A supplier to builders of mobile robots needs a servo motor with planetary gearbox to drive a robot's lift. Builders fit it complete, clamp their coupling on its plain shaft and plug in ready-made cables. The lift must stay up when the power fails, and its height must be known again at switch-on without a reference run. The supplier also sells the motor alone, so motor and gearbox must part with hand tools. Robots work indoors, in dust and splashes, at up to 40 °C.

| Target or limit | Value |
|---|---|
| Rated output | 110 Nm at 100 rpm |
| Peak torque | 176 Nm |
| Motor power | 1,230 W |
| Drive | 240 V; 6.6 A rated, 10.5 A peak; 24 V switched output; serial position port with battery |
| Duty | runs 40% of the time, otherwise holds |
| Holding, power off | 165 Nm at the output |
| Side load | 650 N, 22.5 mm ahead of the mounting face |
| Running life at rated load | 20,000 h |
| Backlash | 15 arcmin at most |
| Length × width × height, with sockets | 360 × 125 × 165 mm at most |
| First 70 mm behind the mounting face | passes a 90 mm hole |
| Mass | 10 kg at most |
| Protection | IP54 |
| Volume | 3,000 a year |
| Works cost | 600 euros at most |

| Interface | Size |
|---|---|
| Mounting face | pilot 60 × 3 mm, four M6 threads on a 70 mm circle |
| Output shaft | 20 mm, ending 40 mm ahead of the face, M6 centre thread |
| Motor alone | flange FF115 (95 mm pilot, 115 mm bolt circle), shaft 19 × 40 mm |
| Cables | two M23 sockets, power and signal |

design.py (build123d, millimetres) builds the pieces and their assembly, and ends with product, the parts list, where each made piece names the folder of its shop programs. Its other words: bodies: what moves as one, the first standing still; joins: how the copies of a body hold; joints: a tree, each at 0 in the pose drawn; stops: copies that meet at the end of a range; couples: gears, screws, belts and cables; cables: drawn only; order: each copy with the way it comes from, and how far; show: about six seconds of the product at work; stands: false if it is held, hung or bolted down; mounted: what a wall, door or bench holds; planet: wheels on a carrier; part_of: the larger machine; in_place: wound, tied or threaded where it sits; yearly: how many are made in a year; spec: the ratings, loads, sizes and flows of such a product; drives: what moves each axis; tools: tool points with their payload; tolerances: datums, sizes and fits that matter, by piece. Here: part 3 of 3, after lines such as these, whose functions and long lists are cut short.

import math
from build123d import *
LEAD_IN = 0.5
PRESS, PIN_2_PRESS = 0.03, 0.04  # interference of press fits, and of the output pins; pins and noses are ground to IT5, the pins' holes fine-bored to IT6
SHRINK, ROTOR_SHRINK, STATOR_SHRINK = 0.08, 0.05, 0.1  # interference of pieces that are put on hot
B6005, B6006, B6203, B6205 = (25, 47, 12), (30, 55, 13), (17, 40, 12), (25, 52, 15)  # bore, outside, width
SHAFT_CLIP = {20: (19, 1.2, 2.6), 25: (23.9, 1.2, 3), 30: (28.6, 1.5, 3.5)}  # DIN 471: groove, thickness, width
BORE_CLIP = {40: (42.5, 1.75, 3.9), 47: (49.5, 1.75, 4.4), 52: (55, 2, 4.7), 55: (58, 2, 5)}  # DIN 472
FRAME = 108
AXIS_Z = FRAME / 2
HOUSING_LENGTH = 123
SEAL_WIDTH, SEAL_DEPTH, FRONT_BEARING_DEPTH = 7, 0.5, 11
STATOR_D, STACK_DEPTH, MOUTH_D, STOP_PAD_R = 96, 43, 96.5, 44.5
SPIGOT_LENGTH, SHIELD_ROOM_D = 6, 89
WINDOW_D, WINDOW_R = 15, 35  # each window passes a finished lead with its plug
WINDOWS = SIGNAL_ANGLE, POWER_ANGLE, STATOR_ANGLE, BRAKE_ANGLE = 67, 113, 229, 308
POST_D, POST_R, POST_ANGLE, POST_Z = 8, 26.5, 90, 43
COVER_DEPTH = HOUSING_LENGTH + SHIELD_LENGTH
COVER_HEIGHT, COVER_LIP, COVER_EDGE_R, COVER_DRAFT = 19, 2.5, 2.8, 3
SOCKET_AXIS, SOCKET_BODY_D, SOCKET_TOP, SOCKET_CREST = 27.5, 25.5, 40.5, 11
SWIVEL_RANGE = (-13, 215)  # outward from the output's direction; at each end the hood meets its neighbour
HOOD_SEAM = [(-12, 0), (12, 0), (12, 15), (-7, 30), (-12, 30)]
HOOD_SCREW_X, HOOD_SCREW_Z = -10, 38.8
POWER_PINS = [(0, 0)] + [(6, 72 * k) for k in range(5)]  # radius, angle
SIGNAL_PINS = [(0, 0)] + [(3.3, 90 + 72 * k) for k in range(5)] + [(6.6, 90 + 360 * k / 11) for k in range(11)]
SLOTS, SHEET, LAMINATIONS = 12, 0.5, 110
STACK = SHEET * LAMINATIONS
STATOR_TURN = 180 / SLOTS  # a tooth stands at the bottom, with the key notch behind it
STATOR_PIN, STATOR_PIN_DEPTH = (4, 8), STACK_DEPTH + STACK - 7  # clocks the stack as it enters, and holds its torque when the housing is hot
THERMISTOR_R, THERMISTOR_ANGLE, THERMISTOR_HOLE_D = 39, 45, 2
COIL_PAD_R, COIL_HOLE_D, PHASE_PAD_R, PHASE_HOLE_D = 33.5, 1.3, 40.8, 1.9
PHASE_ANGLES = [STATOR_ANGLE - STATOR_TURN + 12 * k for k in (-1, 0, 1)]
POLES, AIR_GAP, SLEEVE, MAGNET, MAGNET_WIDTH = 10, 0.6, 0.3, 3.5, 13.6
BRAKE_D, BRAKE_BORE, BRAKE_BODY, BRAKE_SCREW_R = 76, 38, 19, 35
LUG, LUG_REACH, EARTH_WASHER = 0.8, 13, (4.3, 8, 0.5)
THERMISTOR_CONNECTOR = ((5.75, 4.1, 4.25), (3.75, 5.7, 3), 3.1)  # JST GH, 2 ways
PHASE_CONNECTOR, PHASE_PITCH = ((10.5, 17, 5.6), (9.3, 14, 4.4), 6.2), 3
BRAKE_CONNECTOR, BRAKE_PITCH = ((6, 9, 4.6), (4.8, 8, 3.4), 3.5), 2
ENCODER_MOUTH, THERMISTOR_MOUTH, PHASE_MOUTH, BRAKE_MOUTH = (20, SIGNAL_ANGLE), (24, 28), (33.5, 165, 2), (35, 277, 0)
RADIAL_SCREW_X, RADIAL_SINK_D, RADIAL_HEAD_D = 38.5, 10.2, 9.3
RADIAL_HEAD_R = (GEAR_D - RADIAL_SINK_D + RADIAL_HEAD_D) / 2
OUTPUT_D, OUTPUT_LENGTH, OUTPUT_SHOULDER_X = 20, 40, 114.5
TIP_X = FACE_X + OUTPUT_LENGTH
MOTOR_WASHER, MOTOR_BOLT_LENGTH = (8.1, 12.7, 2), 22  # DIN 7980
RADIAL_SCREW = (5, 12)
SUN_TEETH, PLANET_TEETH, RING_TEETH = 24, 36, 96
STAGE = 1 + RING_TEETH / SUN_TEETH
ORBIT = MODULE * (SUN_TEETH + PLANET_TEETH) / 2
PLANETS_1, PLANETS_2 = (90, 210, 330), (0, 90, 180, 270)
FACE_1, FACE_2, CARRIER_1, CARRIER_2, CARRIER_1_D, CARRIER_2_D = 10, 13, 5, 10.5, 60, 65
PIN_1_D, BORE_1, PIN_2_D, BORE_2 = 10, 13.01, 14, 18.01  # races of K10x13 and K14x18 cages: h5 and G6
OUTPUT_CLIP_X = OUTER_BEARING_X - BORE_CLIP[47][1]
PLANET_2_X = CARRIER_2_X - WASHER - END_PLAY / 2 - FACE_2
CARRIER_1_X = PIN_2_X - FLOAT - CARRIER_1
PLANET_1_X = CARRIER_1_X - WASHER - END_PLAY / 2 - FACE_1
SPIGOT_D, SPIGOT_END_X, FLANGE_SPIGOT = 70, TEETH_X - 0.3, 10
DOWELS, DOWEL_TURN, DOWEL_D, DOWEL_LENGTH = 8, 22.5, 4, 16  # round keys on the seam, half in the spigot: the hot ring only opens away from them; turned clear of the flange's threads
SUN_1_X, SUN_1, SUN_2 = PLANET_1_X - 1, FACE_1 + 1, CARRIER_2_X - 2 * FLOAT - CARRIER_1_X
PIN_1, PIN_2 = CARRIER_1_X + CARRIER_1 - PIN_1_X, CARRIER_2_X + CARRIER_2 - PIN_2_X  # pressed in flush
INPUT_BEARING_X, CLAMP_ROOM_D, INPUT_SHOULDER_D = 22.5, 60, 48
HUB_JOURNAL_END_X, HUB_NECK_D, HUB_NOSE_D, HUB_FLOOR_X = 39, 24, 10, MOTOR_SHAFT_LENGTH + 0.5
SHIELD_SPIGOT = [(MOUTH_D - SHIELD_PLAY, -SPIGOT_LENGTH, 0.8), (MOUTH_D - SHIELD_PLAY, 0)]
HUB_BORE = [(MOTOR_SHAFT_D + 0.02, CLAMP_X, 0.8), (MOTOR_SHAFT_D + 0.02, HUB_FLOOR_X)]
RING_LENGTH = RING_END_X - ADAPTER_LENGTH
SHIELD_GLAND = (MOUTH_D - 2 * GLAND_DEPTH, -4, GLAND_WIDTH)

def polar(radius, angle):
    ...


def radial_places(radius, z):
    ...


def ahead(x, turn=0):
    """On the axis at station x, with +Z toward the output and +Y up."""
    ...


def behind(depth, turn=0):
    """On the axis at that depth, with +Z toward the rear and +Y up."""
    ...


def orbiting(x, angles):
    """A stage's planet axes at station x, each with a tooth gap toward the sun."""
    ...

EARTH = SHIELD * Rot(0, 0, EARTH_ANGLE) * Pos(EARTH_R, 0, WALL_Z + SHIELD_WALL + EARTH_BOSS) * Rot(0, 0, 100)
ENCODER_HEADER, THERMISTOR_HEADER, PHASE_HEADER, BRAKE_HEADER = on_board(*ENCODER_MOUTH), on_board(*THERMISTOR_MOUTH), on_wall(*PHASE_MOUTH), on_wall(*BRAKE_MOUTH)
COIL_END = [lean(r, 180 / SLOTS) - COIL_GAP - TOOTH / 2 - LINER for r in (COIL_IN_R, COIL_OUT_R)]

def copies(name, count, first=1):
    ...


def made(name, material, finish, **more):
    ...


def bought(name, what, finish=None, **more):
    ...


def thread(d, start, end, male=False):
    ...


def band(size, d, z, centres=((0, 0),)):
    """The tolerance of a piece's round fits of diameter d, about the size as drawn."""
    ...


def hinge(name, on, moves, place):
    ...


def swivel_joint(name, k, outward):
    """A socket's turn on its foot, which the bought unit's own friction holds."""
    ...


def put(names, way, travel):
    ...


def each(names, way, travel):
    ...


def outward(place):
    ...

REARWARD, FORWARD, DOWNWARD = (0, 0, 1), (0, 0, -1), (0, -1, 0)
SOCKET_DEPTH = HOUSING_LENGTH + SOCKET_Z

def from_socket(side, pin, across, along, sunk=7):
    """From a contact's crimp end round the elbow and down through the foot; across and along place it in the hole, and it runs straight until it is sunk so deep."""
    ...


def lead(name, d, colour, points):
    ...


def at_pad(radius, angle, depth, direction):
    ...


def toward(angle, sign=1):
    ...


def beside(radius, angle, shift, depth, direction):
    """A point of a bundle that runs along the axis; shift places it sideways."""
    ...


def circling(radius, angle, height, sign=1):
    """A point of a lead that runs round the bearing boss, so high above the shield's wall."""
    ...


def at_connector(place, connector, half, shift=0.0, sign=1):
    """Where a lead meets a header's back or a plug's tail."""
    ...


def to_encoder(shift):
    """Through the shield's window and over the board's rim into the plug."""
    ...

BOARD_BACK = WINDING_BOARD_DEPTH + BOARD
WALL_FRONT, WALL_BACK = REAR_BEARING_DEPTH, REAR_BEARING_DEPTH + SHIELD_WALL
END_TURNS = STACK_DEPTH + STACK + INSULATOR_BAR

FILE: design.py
PAST_BRAKE_R, LEAD_PITCH = BRAKE_D / 2 + 1.3, 2.3
LUG_END = Plane(EARTH * Pos(LUG_REACH, 0, 1.8))
PHASES = [("U", "blue", -1), ("V", "brown", 0), ("W", "violet", 1)]
BRAKE_POLES = [("plus", "red", -0.5), ("minus", "black", 0.5)]
# Supply, all from the drive in the lift's cabinet, which also holds the fuses, the current limit and the stop circuit (torque off on two channels, brake dropped):
#   motor       3 x 240 V at most, 0.8 Nm/A cold, 6.6 A rated and 10.5 A peak when hot; power socket, three 1.5 mm2 leads to the phase connector, three more to the winding board, which joins the coils in star
#   brake       24 V, 0.75 A from the drive's brake output; power socket, two 0.5 mm2 leads to the brake connector, which takes the brake's own leads
#   earth       power socket, 1.5 mm2 to the lug on the shield
#   encoder     5 V, 0.15 A, and 3.6 V from the drive's buffer battery for the turn counter; angle and turns on one RS-485 pair; signal socket, a supply pair and a 6-core lead to the encoder plug
#   thermistor  Pt1000 to the drive's temperature input, which trips at 130 C; two of the six cores, the encoder board, and a twin lead with its own plug to the rear end turns
# The sockets' leads are crimped and tested aside, and their ends pass the sockets' holes and the windows; stator, brake and thermistor are plugged in under the cover
CABLES = [
    *[lead(f"phase {phase}", 2.2, colour, [*from_socket(-1, POWER_PINS[pin], -1 - k * LEAD_PITCH, along), beside(PAST_BRAKE_R, POWER_ANGLE, (k + 0.5) * LEAD_PITCH, WALL_FRONT, REARWARD),
                                           at_pad(WINDOW_R + 2.5 + k * LEAD_PITCH, POWER_ANGLE + 13 + 3 * k, WALL_BACK + 3.7, toward(POWER_ANGLE + 108)), at_connector(PHASE_HEADER, PHASE_CONNECTOR, "header", k * PHASE_PITCH)])
      for (phase, colour, k), pin, along in zip(PHASES, (4, 5, 1), (-3, -3.5, -1))],
    *[lead(f"stator {phase}", 2.2, colour, [at_connector(PHASE_HEADER, PHASE_CONNECTOR, "plug", -k * PHASE_PITCH), circling(WINDOW_R + 1.5 - k * LEAD_PITCH, STATOR_ANGLE - 21, 6.5 + k),
                                            *[beside(PAST_BRAKE_R, STATOR_ANGLE, k * LEAD_PITCH, depth, FORWARD) for depth in (WALL_FRONT, SOCKET_DEPTH)], at_pad(PHASE_PAD_R, STATOR_TURN + angle, BOARD_BACK, FORWARD)])
      for (phase, colour, k), angle in zip(PHASES, PHASE_ANGLES)],
    lead("earth", 2.2, "green", [*from_socket(-1, POWER_PINS[0], 3.5, 0), beside(PAST_BRAKE_R, POWER_ANGLE, -1.5 * LEAD_PITCH, WALL_FRONT, REARWARD),
                                 circling(WINDOW_R, POST_ANGLE, 7, -1), circling(WINDOW_R, SIGNAL_ANGLE, 7, -1), ["frame", list(LUG_END.origin), list(-LUG_END.x_dir)]]),
    *[lead(f"brake {pole}", 1.4, colour, [*from_socket(-1, POWER_PINS[pin], -0.7 - k * BRAKE_PITCH, 3, 11), *[beside(PAST_BRAKE_R + 2, POWER_ANGLE, k * BRAKE_PITCH, depth, REARWARD) for depth in (WALL_FRONT, WALL_BACK + 2)],
                                          *[circling(PAST_BRAKE_R + k * BRAKE_PITCH, angle, 11) for angle in (POWER_ANGLE + 22, PHASE_MOUTH[1] + 15, STATOR_ANGLE)],
                                          at_connector(BRAKE_HEADER, BRAKE_CONNECTOR, "header", k * BRAKE_PITCH)])
      for (pole, colour, k), pin in zip(BRAKE_POLES, (3, 2))],
    *[lead(f"brake coil {pole}", 1.4, colour, [at_connector(BRAKE_HEADER, BRAKE_CONNECTOR, "plug", k * BRAKE_PITCH), at_pad(WINDOW_R + k * BRAKE_PITCH, BRAKE_ANGLE - 4, WALL_FRONT, FORWARD)]) for pole, colour, k in BRAKE_POLES],
    *[lead(f"encoder {name}", d, colour, [*from_socket(1, SIGNAL_PINS[pin], -shift, -1), *to_encoder(shift)])
      for name, d, colour, pin, shift in (("signals", 2.4, "grey", 0, 0), ("5 V", 0.9, "red", 5, 1.9), ("0 V", 0.9, "black", 2, -1.9))],
    lead("thermistor", 1.2, "white", [at_connector(THERMISTOR_HEADER, THERMISTOR_CONNECTOR, "plug"), circling(THERMISTOR_R - 1, THERMISTOR_MOUTH[1] + 17, 19),
                                      *[at_pad(THERMISTOR_R, STATOR_TURN + THERMISTOR_ANGLE, depth, FORWARD) for depth in (WALL_BACK + 8, BOARD_BACK, END_TURNS + COIL_END[1] + 1)]]),
    *[{"name": f"coil {k + 1} tail", "d": 0.7, "finish": "copper", "through": [at_pad(COIL_PAD_R, STATOR_TURN + 360 * (k + 0.5) / SLOTS, depth, REARWARD) for depth in (END_TURNS + COIL_END[0], BOARD_BACK)]} for k in range(SLOTS)],
    *[{"name": f"link of coils {k + 1} and {k + 2}", "d": 0.7, "finish": "copper",
       "through": [at_pad(38, angle, END_TURNS + 4, toward(angle + 90)) for angle in (STATOR_TURN + 360 * (k + 1) / SLOTS + a for a in (-9, 9))]} for k in range(0, SLOTS, 2)],
]

BRAKE = "spring-applied holding brake 24 V 18 W, 9 Nm, 76 x 30"
SOCKET, FOOT = "M23 angled socket with insert and crimp contacts", "flange 25.7 of a rotatable M23 angled socket, with its swivel neck and O-ring"
BEARING = {size: f"ball bearing {size} {play}, {b[0]} x {b[1]} x {b[2]}" for size, play, b in (("6005-2RS", "C4", B6005), ("6006-2RS", "C3", B6006), ("6203-2Z", "C3", B6203), ("6205-2Z", "C3", B6205))}
GREASE = "synthetic gear grease NLGI 1 with EP additives, -40 to 150 C, filled for life"
GEAR_STEEL, ALLOY_STEEL, BAR, DIE_CAST = "case-hardening steel 16MnCr5", "alloy steel 42CrMo4", "aluminium 6061-T6", "aluminium A380"  # 42CrMo4 comes quenched and tempered
BLACK, STEEL, ALUMINIUM, BLACKENED = "#26282b paint", "steel", "aluminium", "blackened steel"
AHEAD, BEHIND, ABOVE = (1, 0, 0), (-1, 0, 0), (0, 0, 1)
LAMINATION, MAGNETS = copies("Lamination", LAMINATIONS), copies("Rotor magnet", POLES)
COILS, LINERS, WEDGES = (copies(name, SLOTS) for name in ("Stator coil", "Slot liner", "Slot wedge"))
SIGNAL_UNIT = ["Socket hood-1", "Socket O-ring-1", "Signal insert-1", *copies("Signal contact", len(SIGNAL_PINS))]
POWER_UNIT = ["Socket hood-2", "Socket O-ring-2", "Power insert-1", *copies("Power contact", len(POWER_PINS))]
OUTPUT_BEARING = [[f"Output bearing inner-{k}", f"Output bearing outer-{k}", *copies("Output bearing seal", 2, 2 * k - 1)] for k in (1, 2)]
# each stage's copies, in the order in which they go onto its carrier
PINS_1, WASHERS_1, CAGES_1, WHEELS_1, END_WASHERS_1, GREASE_1 = (copies(name, len(PLANETS_1)) for name in ("Input pin", "Thrust washer", "Input needle cage", "Input planet", "End washer", "Input grease"))
PINS_2, WASHERS_2, CAGES_2, WHEELS_2, END_WASHERS_2, GREASE_2 = (copies(name, len(PLANETS_2)) for name in ("Output pin", "Output thrust washer", "Output needle cage", "Output planet", "Output end washer", "Output grease"))
PLANET_BODY = {wheel: wheel.lower().replace("-", " ") for wheel in WHEELS_1 + WHEELS_2}
# the fits that hold the lift's load, and the one that centres the rotor
CLOSE_FITS = {
    "Clamp hub": band("H6", HUB_BORE[0][0], INPUT_BEARING_X) + band("js5", HUB_NOSE_D + PRESS, SUN_1_X + SUN_1 / 2), "Input sun": band("JS5", HUB_NOSE_D, SUN_1 / 2),
    "Input pin": band("h5", PIN_1_D, PIN_1 / 2), "Input carrier": band("JS6", PIN_1_D - PRESS, CARRIER_1 / 2, [polar(ORBIT, a) for a in PLANETS_1]),
    "Output pin": band("h5", PIN_2_D, PIN_2 / 2), "Output shaft": band("JS6", PIN_2_D - PIN_2_PRESS, CARRIER_2 / 2, [polar(ORBIT, a) for a in PLANETS_2]),
    "Output flange": band("js6", SPIGOT_D + SHRINK, -FLANGE_SPIGOT / 2), "Ring gear": band("JS6", SPIGOT_D, RING_LENGTH - FLANGE_SPIGOT / 2),
    "Lamination": band([-0.05, 0.05], STATOR_D + STATOR_SHRINK, SHEET / 2), "Housing": band("JS7", STATOR_D, STACK_DEPTH + STACK / 2) + band("JS7", MOUTH_D, HOUSING_LENGTH - SPIGOT_LENGTH / 2),
    "End shield": band("js6", SHIELD_SPIGOT[0][0], SHIELD_GLAND[1] - LEAD_IN) + band("js6", SHIELD_SPIGOT[0][0], -LEAD_IN),  # both sides of the gland
}

product = {
    "name": "Servo gearmotor for a robot lift axis",
    "yearly": 3000,
    "part_of": "lift of a mobile robot",
    "stands": False,
    "mounted": ["Output flange-1"],
    "pieces": {
        **made("Housing", "aluminium A356", BLACK),
        **made("End shield", "aluminium A356", ALUMINIUM),
        **made("Rear cover", DIE_CAST, BLACK),
        **made("Lamination", "electrical steel M400-50A", "grey steel"),
        **made("Insulator", "PA6-GF30 V0", "black plastic"),
        **made("Winding board", "FR4", "green"),
        **made("Motor shaft", "steel C45", STEEL),
        **made("Rotor yoke", "steel C45", STEEL),
        **made("End ring", BAR, ALUMINIUM),
        **made("Brake hub", "steel C45", STEEL),
        **made("Magnet holder", "brass C360", "brass"),
        **made("Encoder board", "FR4", "green"),
        **made("Adapter", BAR, ALUMINIUM),
        **made("Clamp hub", ALLOY_STEEL, STEEL),
        **made("Thrust disc", "spring steel", STEEL),
        **made("Ring gear", ALLOY_STEEL, BLACKENED),
        **made("Input sun", GEAR_STEEL, STEEL),
        **made("Input planet", GEAR_STEEL, STEEL),
        **made("Input pin", "bearing steel 100Cr6", STEEL),
        **made("Input carrier", ALLOY_STEEL, STEEL),
        **made("Output sun", GEAR_STEEL, STEEL),
        **made("Output planet", GEAR_STEEL, STEEL),
        **made("Output pin", "bearing steel 100Cr6", STEEL),
        **made("Output shaft", ALLOY_STEEL, STEEL),
        **made("Output flange", BAR, ALUMINIUM),
        **made("Bearing spacer", "steel C45", STEEL),
        **bought("Stator coil", "enamelled copper winding wire 0.67 mm, class H, 58 turns of a 240 V servo motor stator", "copper", material="copper", grams=29),
        **bought("Slot liner", "aramid insulating paper 0.25", "#e8dcc0 plastic", material="card", grams=0.5, flexible=True),
        **bought("Slot wedge", "aramid insulating paper 0.25, folded slot wedge with phase separator", "#e8dcc0 plastic", material="card", grams=0.5, flexible=True),
        **bought("Thermistor", "Pt1000 temperature sensor in a sleeve", "white plastic"),
        **bought("Rotor magnet", "NdFeB N42SH arc magnet 3.5 x 13.6 x 54.6 for a servo motor rotor", "nickel", grams=20),
        **bought("Rotor sleeve", "thin-wall stainless tube 56.8 x 0.3", "stainless steel", material="stainless steel 304"),
        **bought("Encoder magnet", "NdFeB N35SH disc magnet 8 x 3, 150 C, magnetised across its diameter", "nickel", grams=1.1),
        **bought("Encoder header", "JST SM08B-GHS-TB keyed header, 8 ways", "#efe6d0 plastic", material="PA6", grams=0.4),
        **bought("Encoder plug", "JST GHR-08V-S keyed plug, 8 ways", "white plastic", material="PA6", grams=0.2),
        **bought("Thermistor header", "JST SM02B-GHS-TB keyed header, 2 ways", "#efe6d0 plastic", material="PA6", grams=0.2),
        **bought("Thermistor plug", "JST GHR-02V-S keyed plug, 2 ways", "white plastic", material="PA6", grams=0.1),
        **bought("Phase header", "keyed wire-to-wire connector, 3 ways at 3 mm, 600 V 12 A 125 C, receptacle", "black plastic", material="PBT-GF30 V0", grams=1.2),
        **bought("Phase plug", "keyed wire-to-wire connector, 3 ways at 3 mm, 600 V 12 A 125 C, plug", "grey plastic", material="PBT-GF30 V0", grams=1),
        **bought("Brake header", "keyed wire-to-wire connector, 2 ways at 2 mm, 100 V 3 A 125 C, receptacle", "black plastic", material="PBT-GF30 V0", grams=0.3),
        **bought("Brake plug", "keyed wire-to-wire connector, 2 ways at 2 mm, 100 V 3 A 125 C, plug", "grey plastic", material="PBT-GF30 V0", grams=0.2),
        **bought("Earth lug", "ring terminal M4, 1.5 mm2", "tin", material="copper"),
        **bought("Brake body", BRAKE, "zinc steel", grams=330, threads=[thread(4, (*polar(BRAKE_SCREW_R, a), 0), (*polar(BRAKE_SCREW_R, a), 8)) for a in (90, 210, 330)]),
        **bought("Brake coil", BRAKE, "copper", grams=85),
        **bought("Brake armature", BRAKE, STEEL, grams=95),
        **bought("Brake disc", BRAKE, "#5a4632 plastic", grams=25),
        **bought("Brake plate", BRAKE, "zinc steel", grams=85),
        **bought("Socket foot", FOOT, "nickel", material="zinc"),
        **bought("Socket neck", FOOT, "nickel", material="zinc", threads=[thread(2.5, (HOOD_SCREW_X, 0, HOOD_SEAM[-1][1]), (HOOD_SCREW_X, 0, HOOD_SEAM[-1][1] - 8.5))]),
        **bought("Socket hood", SOCKET, "nickel", material="zinc"),
        **bought("Hood screw", "ISO7045 M2.5x16", "zinc steel"),
        **bought("Socket O-ring", SOCKET, "black rubber", material="rubber FKM"),
        **bought("Foot O-ring", FOOT, "black rubber", material="rubber FKM"),
        **bought("Signal insert", SOCKET, "#c9cfa8 plastic", material="PBT-GF30 V0"),
        **bought("Power insert", SOCKET, "black plastic", material="PBT-GF30 V0"),
        **bought("Signal contact", SOCKET, "gold", material="brass C360"),
        **bought("Power contact", SOCKET, "gold", material="brass C360"),
        **bought("Front bearing inner", BEARING["6205-2Z"], STEEL, grams=38),
        **bought("Front bearing outer", BEARING["6205-2Z"], STEEL, grams=90),
        **bought("Rear bearing inner", BEARING["6203-2Z"], STEEL, grams=19),
        **bought("Rear bearing outer", BEARING["6203-2Z"], STEEL, grams=46),
        **bought("Input bearing inner", BEARING["6006-2RS"], STEEL, grams=36),
        **bought("Input bearing outer", BEARING["6006-2RS"], STEEL, grams=80),
        **bought("Output bearing inner", BEARING["6005-2RS"], STEEL, grams=25),
        **bought("Output bearing outer", BEARING["6005-2RS"], STEEL, grams=53),
        **bought("Output bearing seal", BEARING["6005-2RS"], "#c0504a rubber", material="rubber NBR"),
        **bought("Input needle cage", "needle roller bearing cage K10x13x10", STEEL, grams=2),
        **bought("Output needle cage", "needle roller bearing cage K14x18x13", STEEL, grams=6),
        **bought("Thrust washer", "DIN 988 hardened shim washer 10x16x0.5", STEEL),
        **bought("End washer", "DIN 988 hardened shim washer 10x16x1", STEEL),
        **bought("Output thrust washer", "DIN 988 hardened shim washer 14x20x0.5", STEEL),
        **bought("Output end washer", "DIN 988 hardened shim washer 14x20x1", STEEL),
        **bought("Input grease", GREASE, "#c8a24a paint", material="grease", grams=3.5),
        **bought("Output grease", GREASE, "#c8a24a paint", material="grease", grams=2.8),
        **bought("Support washer", "DIN 988 shim washer 25x35x0.5", STEEL),  # its thickness is picked so that the circlip holds both inner rings against the spacer
        **bought("Wave spring", "wave spring washer for a 40 mm bearing, free height 3.3, 180 N", BLACKENED, material="spring steel", flexible=True),
        **{name: piece for d, (_, thick, _) in SHAFT_CLIP.items() for name, piece in bought(f"Circlip {d}", f"DIN 471 circlip {d}x{thick}", BLACKENED, material="spring steel", flexible=True).items()},
        **{name: piece for d, (_, thick, _) in BORE_CLIP.items() for name, piece in bought(f"Circlip {d}", f"DIN 472 circlip {d}x{thick}", BLACKENED, material="spring steel", flexible=True).items()},
        **bought("Shaft seal", "DIN 3760 radial shaft seal A 25x52x7", "black rubber", material="rubber FKM", grams=22),
        **bought("Shield O-ring", "ORING 94x1.5"),
        **bought("Cover O-ring", "ORING 91.5x1.5"),
        **bought("Bearing O-ring", "ORING 39.5x1.5"),
        **bought("Key", "DIN 6885 parallel key A 6x6x12", STEEL),
        **bought("Dowel", f"ISO2338 {DOWEL_D}x{DOWEL_LENGTH}"),
        **bought("Stator pin", f"ISO2338 {STATOR_PIN[0]}x{STATOR_PIN[1]}"),
        **bought("Motor screw", f"ISO4762 M8x{MOTOR_BOLT_LENGTH}", "zinc steel"),
        **bought("Lock washer", "DIN 7980 spring lock washer 8", "zinc steel"),
        **bought("Shield screw", "ISO4762 M4x40"),
        **bought("Brake screw", "ISO4762 M4x10"),
        **bought("Earth screw", "ISO4762 M4x8"),
        **bought("Earth washer", "DIN 6798 serrated lock washer A 4.3", "zinc steel"),
        **bought("Board screw", "ISO4762 M3x8"),
        **bought("Socket screw", "ISO4762 M3x8", BLACKENED),
        **bought("Cover screw", "ISO10642 M3x8", BLACKENED),
        **bought("Clamp screw", "ISO4762 M6x20", BLACKENED),  # class 12.9, 14 Nm
        **bought("Access plug", "ISO4026 M8x8"),
        **bought("Radial screw", "ISO 14581 hexalobular countersunk screw M5x12", BLACKENED, threads=[thread(5, (0, 0, -2.2), (0, 0, -RADIAL_SCREW[1]), male=True)]),
        **bought("Rating label", "self-adhesive label 51 x 25, print left off", "white plastic", material="PET"),
        **bought("Warning label", "self-adhesive hot-surface label ISO 7010 W017, print left off", "#f2c81e plastic", material="PET"),
    },
    "bodies": {
        "frame": ["Housing-1"],
        "output": ["Output shaft-1", *PINS_2, *WASHERS_2, *CAGES_2, *END_WASHERS_2, *GREASE_2, "Support washer-1", *copies("Output bearing inner", 2), "Bearing spacer-1", "Circlip 25-2"],
        "carrier": ["Input carrier-1", "Output sun-1", *PINS_1, *WASHERS_1, *CAGES_1, *END_WASHERS_1, *GREASE_1],
        "rotor": ["Motor shaft-1", "Rotor yoke-1", *MAGNETS, *copies("End ring", 2), "Rotor sleeve-1", "Front bearing inner-1", "Rear bearing inner-1", "Circlip 25-1", "Key-1", "Brake hub-1", "Circlip 20-1",
                  "Brake disc-1", "Magnet holder-1", "Encoder magnet-1", "Clamp hub-1", "Clamp screw-1", "Input bearing inner-1", "Circlip 30-1", "Input sun-1"],
        **{body: [wheel] for wheel, body in PLANET_BODY.items()},
        "signal socket": ["Socket neck-1", *SIGNAL_UNIT, "Hood screw-1"],
        "power socket": ["Socket neck-2", *POWER_UNIT, "Hood screw-2"],
    },
    # Screws without a lock washer and the access plug are set with thread-locking compound, and the adapter's joint faces and the stator pin with sealant; neither is listed
    "joins": [
        *[[a, b, "glue"] for a, b in zip(LAMINATION, LAMINATION[1:])],  # bonding varnish: the sheets are stacked on a keyed mandrel and baked as one
        *[[name, "Housing-1", "press"] for name in LAMINATION],  # shrunk in
        ["Stator pin-1", "Housing-1", "press"],
        *[[liner, other, "glue"] for others in (COILS, WEDGES) for liner, other in zip(LINERS, others)],  # the wound stator is impregnated under vacuum
        *[[name, "Insulator-2", "tie"] for name in COILS],
        ["Insulator-1", LAMINATION[0], "glue"], ["Insulator-2", LAMINATION[-1], "glue"], ["Thermistor-1", "Stator coil-2", "glue"], ["Winding board-1", "Insulator-2", "glue"],
        ["Rating label-1", "Housing-1", "glue"], ["Warning label-1", "Housing-1", "glue"],
        *[[name, "Rotor yoke-1", "glue"] for name in MAGNETS],
        *[[other, name, "glue"] for name in copies("End ring", 2) for other in ("Rotor sleeve-1", "Rotor yoke-1")],
        *[[name, "Motor shaft-1", "press"] for name in ("Rotor yoke-1", "End ring-1", "End ring-2", "Front bearing inner-1", "Rear bearing inner-1", "Brake hub-1")],
        ["Magnet holder-1", "Motor shaft-1", "glue"], ["Encoder magnet-1", "Magnet holder-1", "glue"],
        *[[f"{name} header-1", "Encoder board-1", "solder"] for name in ("Encoder", "Thermistor")],
        *[[f"{name} header-1", "End shield-1", "glue"] for name in ("Phase", "Brake")],  # bedded in silicone
        *[[f"{name} plug-1", f"{name} header-1", "snap"] for name in ("Encoder", "Thermistor", "Phase", "Brake")],
        ["Bearing O-ring-1", "Rear bearing outer-1", "press"], ["Bearing O-ring-1", "End shield-1", "press"],  # only squeezed: the outer ring still slides under its spring
        ["Front bearing outer-1", "Housing-1", "press"], ["Shaft seal-1", "Housing-1", "press"],
        ["Clamp hub-1", "Motor shaft-1", "clamp"], ["Input sun-1", "Clamp hub-1", "press"], ["Input bearing inner-1", "Clamp hub-1", "press"], ["Input bearing outer-1", "Adapter-1", "press"],
        *[[pin, "Input carrier-1", "press"] for pin in PINS_1], *[[pin, "Output shaft-1", "press"] for pin in PINS_2],
        ["Output sun-1", "Input carrier-1", "press"], ["Output flange-1", "Ring gear-1", "press"],
        *[[name, "Ring gear-1", "glue"] for name in ("Output flange-1", *copies("Dowel", DOWELS))],  # a bonded shrink fit: oil-proof anaerobic retaining compound for 180 C on spigot, shoulder and dowels
        *[[name, "Output flange-1", "press"] for name in (*copies("Dowel", DOWELS), *copies("Output bearing outer", 2))],
        *[[name, "Output shaft-1", "press"] for name in copies("Output bearing inner", 2)],
        *[[f"Circlip {clip}", seat, "snap"] for clip, seat in (("20-1", "Motor shaft-1"), ("25-1", "Motor shaft-1"), ("25-2", "Output shaft-1"), ("30-1", "Clamp hub-1"), ("40-1", "End shield-1"),
                                                               ("47-1", "Output flange-1"), ("52-1", "Housing-1"), ("55-1", "Adapter-1"))],
    ],
    "joints": [
        hinge("output", "frame", "output", ahead(OUTPUT_CLIP_X)),
        hinge("carrier", "frame", "carrier", ahead(CARRIER_1_X)),
        hinge("rotor", "frame", "rotor", behind(FRONT_BEARING_DEPTH + B6205[2] / 2)),
        *[hinge(PLANET_BODY[wheel], "carrier", PLANET_BODY[wheel], place) for wheel, place in zip(WHEELS_1, orbiting(PLANET_1_X + FACE_1 / 2, PLANETS_1))],
        *[hinge(PLANET_BODY[wheel], "output", PLANET_BODY[wheel], place) for wheel, place in zip(WHEELS_2, orbiting(PLANET_2_X + FACE_2 / 2, PLANETS_2))],
        swivel_joint("signal socket", 1, -1), swivel_joint("power socket", 2, 1),
    ],
    "stops": [{"joint": joint, "at": end, "between": hoods} for joint, hoods in (("signal socket", ["Socket hood-1", "Socket hood-2"]), ("power socket", ["Socket hood-2", "Socket hood-1"])) for end in SWIVEL_RANGE],
    "couples": [
        *[{"follows": PLANET_BODY[wheel], "drive": "output", "ratio": -RING_TEETH / PLANET_TEETH, "between": [wheel, "Ring gear-1"], "planet": True} for wheel in WHEELS_2],
        {"follows": "carrier", "drive": "output", "ratio": STAGE, "between": ["Output sun-1", "Output planet-1"], "planet": True},
        *[{"follows": PLANET_BODY[wheel], "drive": "carrier", "ratio": -RING_TEETH / PLANET_TEETH, "between": [wheel, "Ring gear-1"], "planet": True} for wheel in WHEELS_1],
        {"follows": "rotor", "drive": "carrier", "ratio": STAGE, "between": ["Input sun-1", "Input planet-1"], "planet": True},
    ],
    # The ratings are the gearbox's: 4.7 and 7.5 Nm at the motor, 25:1, 94%; the brake holds 225 Nm at the output
    # Motor and gearbox are rated separately: together they run in a lift's duty (S3, 40%) and rest on the brake, which is about 80 W of loss and 45 K at the case
    "drives": [{"joint": "output", "by": ["Stator coil-1", "Rotor magnet-1"], "rated": 110, "peak": 176, "speed": 600, "brake": True}],
    "tools": [{"on": "Output shaft-1", "at": [(OUTPUT_SHOULDER_X + TIP_X) / 2, 0, AXIS_Z], "payload_kg": 66}],
    "cables": CABLES,
    "tolerances": {piece: {"features": features} for piece, features in CLOSE_FITS.items()},
    "order": [
        {"group": "stator", "steps": [
            {"put": [LAMINATION[0]]}, *each(LAMINATION[1:], BEHIND, 5),
            put(LINERS, BEHIND, 65), put("Insulator-1", AHEAD, 15), put("Insulator-2", BEHIND, 15),
            {"put": COILS, "in_place": "wound"},
            put(WEDGES, BEHIND, 75), put("Thermistor-1", BEHIND, 10), put("Winding board-1", BEHIND, 10)]},
        {"group": "rotor", "steps": [
            {"put": ["Motor shaft-1"]}, put("End ring-1", BEHIND, 125), put("Rotor yoke-1", BEHIND, 120), put("End ring-2", BEHIND, 70),
            *[put(name, Plane(behind(0, 360 * k / POLES)).x_dir, 10) for k, name in enumerate(MAGNETS)], put("Rotor sleeve-1", BEHIND, 125),
            put("Key-1", ABOVE, 10), put("Brake hub-1", BEHIND, 45), put("Circlip 20-1", BEHIND, 30)]},
        {"group": "shield", "steps": [
            {"put": ["End shield-1"]}, put("Bearing O-ring-1", AHEAD, 35), put("Shield O-ring-1", AHEAD, 10), put("Cover O-ring-1", BEHIND, 10),
            *[put([f"Socket foot-{k}", f"Socket neck-{k}", f"Foot O-ring-{k}"], ABOVE, 20) for k in (1, 2)], put(copies("Socket screw", 8), ABOVE, 40),
            put(SIGNAL_UNIT, ABOVE, 25), put(POWER_UNIT, ABOVE, 25), put(copies("Hood screw", 2), ABOVE, 25),
            put(["Phase header-1", "Brake header-1"], BEHIND, 20), put("Earth lug-1", BEHIND, 15), put("Earth washer-1", BEHIND, 15), put("Earth screw-1", BEHIND, 20)]},
        {"group": "motor", "steps": [
            {"put": ["Housing-1"]}, put("Stator pin-1", (0, 0, -1), 15), put("@stator", BEHIND, 100),
            put(["Front bearing inner-1", "Front bearing outer-1"], AHEAD, 35), put("Circlip 52-1", AHEAD, 20),
            # a guide sleeve on the shaft's end runs in the front bearing before the magnets reach the stack, and the press bears on the inner ring
            put("@rotor", BEHIND, 170), put("Circlip 25-1", AHEAD, 55), put("Shaft seal-1", AHEAD, 50),
            # the brake, released through its own plug, goes onto its hub in the open; then the rear bearing pilots the shield, and the shield's recess centres the brake
            put(["Brake body-1", "Brake coil-1", "Brake armature-1", "Brake disc-1", "Brake plate-1"], BEHIND, 50), put(["Rear bearing inner-1", "Rear bearing outer-1"], BEHIND, 15),
            put("@shield", BEHIND, 50), put(copies("Shield screw", 4), BEHIND, 55), put(copies("Brake screw", 3), BEHIND, 30), put("Wave spring-1", BEHIND, 15), put("Circlip 40-1", BEHIND, 15),
            *[{"put": [name], "path": [list(Plane(place).y_dir * (connector[2] + 0.3)), [-20, 0, 0]]}
              for name, place, connector in (("Phase plug-1", PHASE_HEADER, PHASE_CONNECTOR), ("Brake plug-1", BRAKE_HEADER, BRAKE_CONNECTOR))],
            put("Magnet holder-1", BEHIND, 20), put("Encoder magnet-1", BEHIND, 10),
            {"group": "encoder", "steps": [{"put": ["Encoder board-1"]}, put(["Encoder header-1", "Thermistor header-1"], BEHIND, 10)]},
            put("@encoder", BEHIND, 15), put(copies("Board screw", 3), BEHIND, 15), put("Encoder plug-1", Plane(ENCODER_HEADER).y_dir, 10), put("Thermistor plug-1", Plane(THERMISTOR_HEADER).y_dir, 10),
            put("Rear cover-1", BEHIND, 20), put(copies("Cover screw", 4), BEHIND, 30)]},
        {"group": "output carrier", "steps": [
            {"put": ["Output shaft-1"]}, put(PINS_2, BEHIND, 15), put("Support washer-1", AHEAD, 70)]},
        {"group": "input carrier", "steps": [
            {"put": ["Input carrier-1"]}, put("Output sun-1", AHEAD, 10), put(PINS_1, BEHIND, 10)]},
        {"group": "input", "steps": [
            {"put": ["Adapter-1"]}, put(["Input bearing inner-1", "Input bearing outer-1"], BEHIND, 40), put("Circlip 55-1", BEHIND, 30),
            {"group": "hub", "steps": [{"put": ["Clamp hub-1"]}, put("Clamp screw-1", (0, 1, 0), 45)]},
            put("@hub", BEHIND, 60), put("Circlip 30-1", AHEAD, 25), put("Input sun-1", AHEAD, 15), put("Thrust disc-1", AHEAD, 15)]},
        # the ring, degreased and at 180 C, goes onto the wet compound while the flange is still empty, and is held to the shoulder until it grips
        {"put": ["Output flange-1"]}, put(copies("Dowel", DOWELS), BEHIND, 20), put("Ring gear-1", BEHIND, 20),
        put("Circlip 47-1", AHEAD, 20), put(OUTPUT_BEARING[0], BEHIND, 70), put("Bearing spacer-1", AHEAD, 20), put(OUTPUT_BEARING[1], AHEAD, 15),
        put("@output carrier", BEHIND, 120), put("Circlip 25-2", AHEAD, 45),
        # cages and washers go on greased, and each stage is filled through the ring's open end: 22 g in all
        put(WASHERS_2, BEHIND, 50), put(CAGES_2, BEHIND, 50), put(WHEELS_2, BEHIND, 50), put(END_WASHERS_2, BEHIND, 35), put(GREASE_2, BEHIND, 50),
        put("@input carrier", BEHIND, 50),
        put(WASHERS_1, BEHIND, 30), put(CAGES_1, BEHIND, 30), put(WHEELS_1, BEHIND, 30), put(END_WASHERS_1, BEHIND, 15), put(GREASE_1, BEHIND, 30),
        put("@input", BEHIND, 30),
        *[put(f"Radial screw-{k}", outward(ahead(0) * place), 20) for k, place in enumerate(radial_places(RADIAL_HEAD_R, RADIAL_SCREW_X), 1)],
        put("@motor", BEHIND, 45),
        *[{"group": f"motor screw {k}", "steps": [{"put": [f"Motor screw-{k}"]}, put(f"Lock washer-{k}", AHEAD, 25)]} for k in range(1, 5)],
        *[{"put": [f"@motor screw {k}"], "path": [[MOTOR_WASHER[2] - MOTOR_BOLT_LENGTH - 0.1, 0, 0], [0, *polar(30, 225 - 90 * k)]]} for k in range(1, 5)],
        # the clamp screw is turned to the access hole and tightened only now, so that neither located bearing is strained
        put("Access plug-1", (0, 1, 0), 15), put("Rating label-1", (0, -1, 0), 10), put("Warning label-1", ABOVE, 10),
    ],
    "show": [{"move": {"output": 360}, "seconds": 2.5}, {"move": {"output": 450}, "seconds": 1}, {"move": {"output": 0}, "seconds": 2.5}],
    "spec": {
        "grams": 9000,  # an estimate: motor and brake 6.2 kg, gearbox 2.8 kg
        "size": [TIP_X + COVER_DEPTH + COVER_HEIGHT, FRAME, FRAME + SOCKET_TOP],
        "volts": 240, "watts": 1230, "ip": 54,
        "mates": [["Output flange-1", "PCD 70"], ["Output shaft-1", "M6"]],
        "loads": [{"joint": "output", "newton_metres": 110}, {"on": "Output shaft-1", "newtons": 650, "way": [0, 0, -1], "at": [(OUTPUT_SHOULDER_X + TIP_X) / 2, 0, AXIS_Z]}],
    },
}
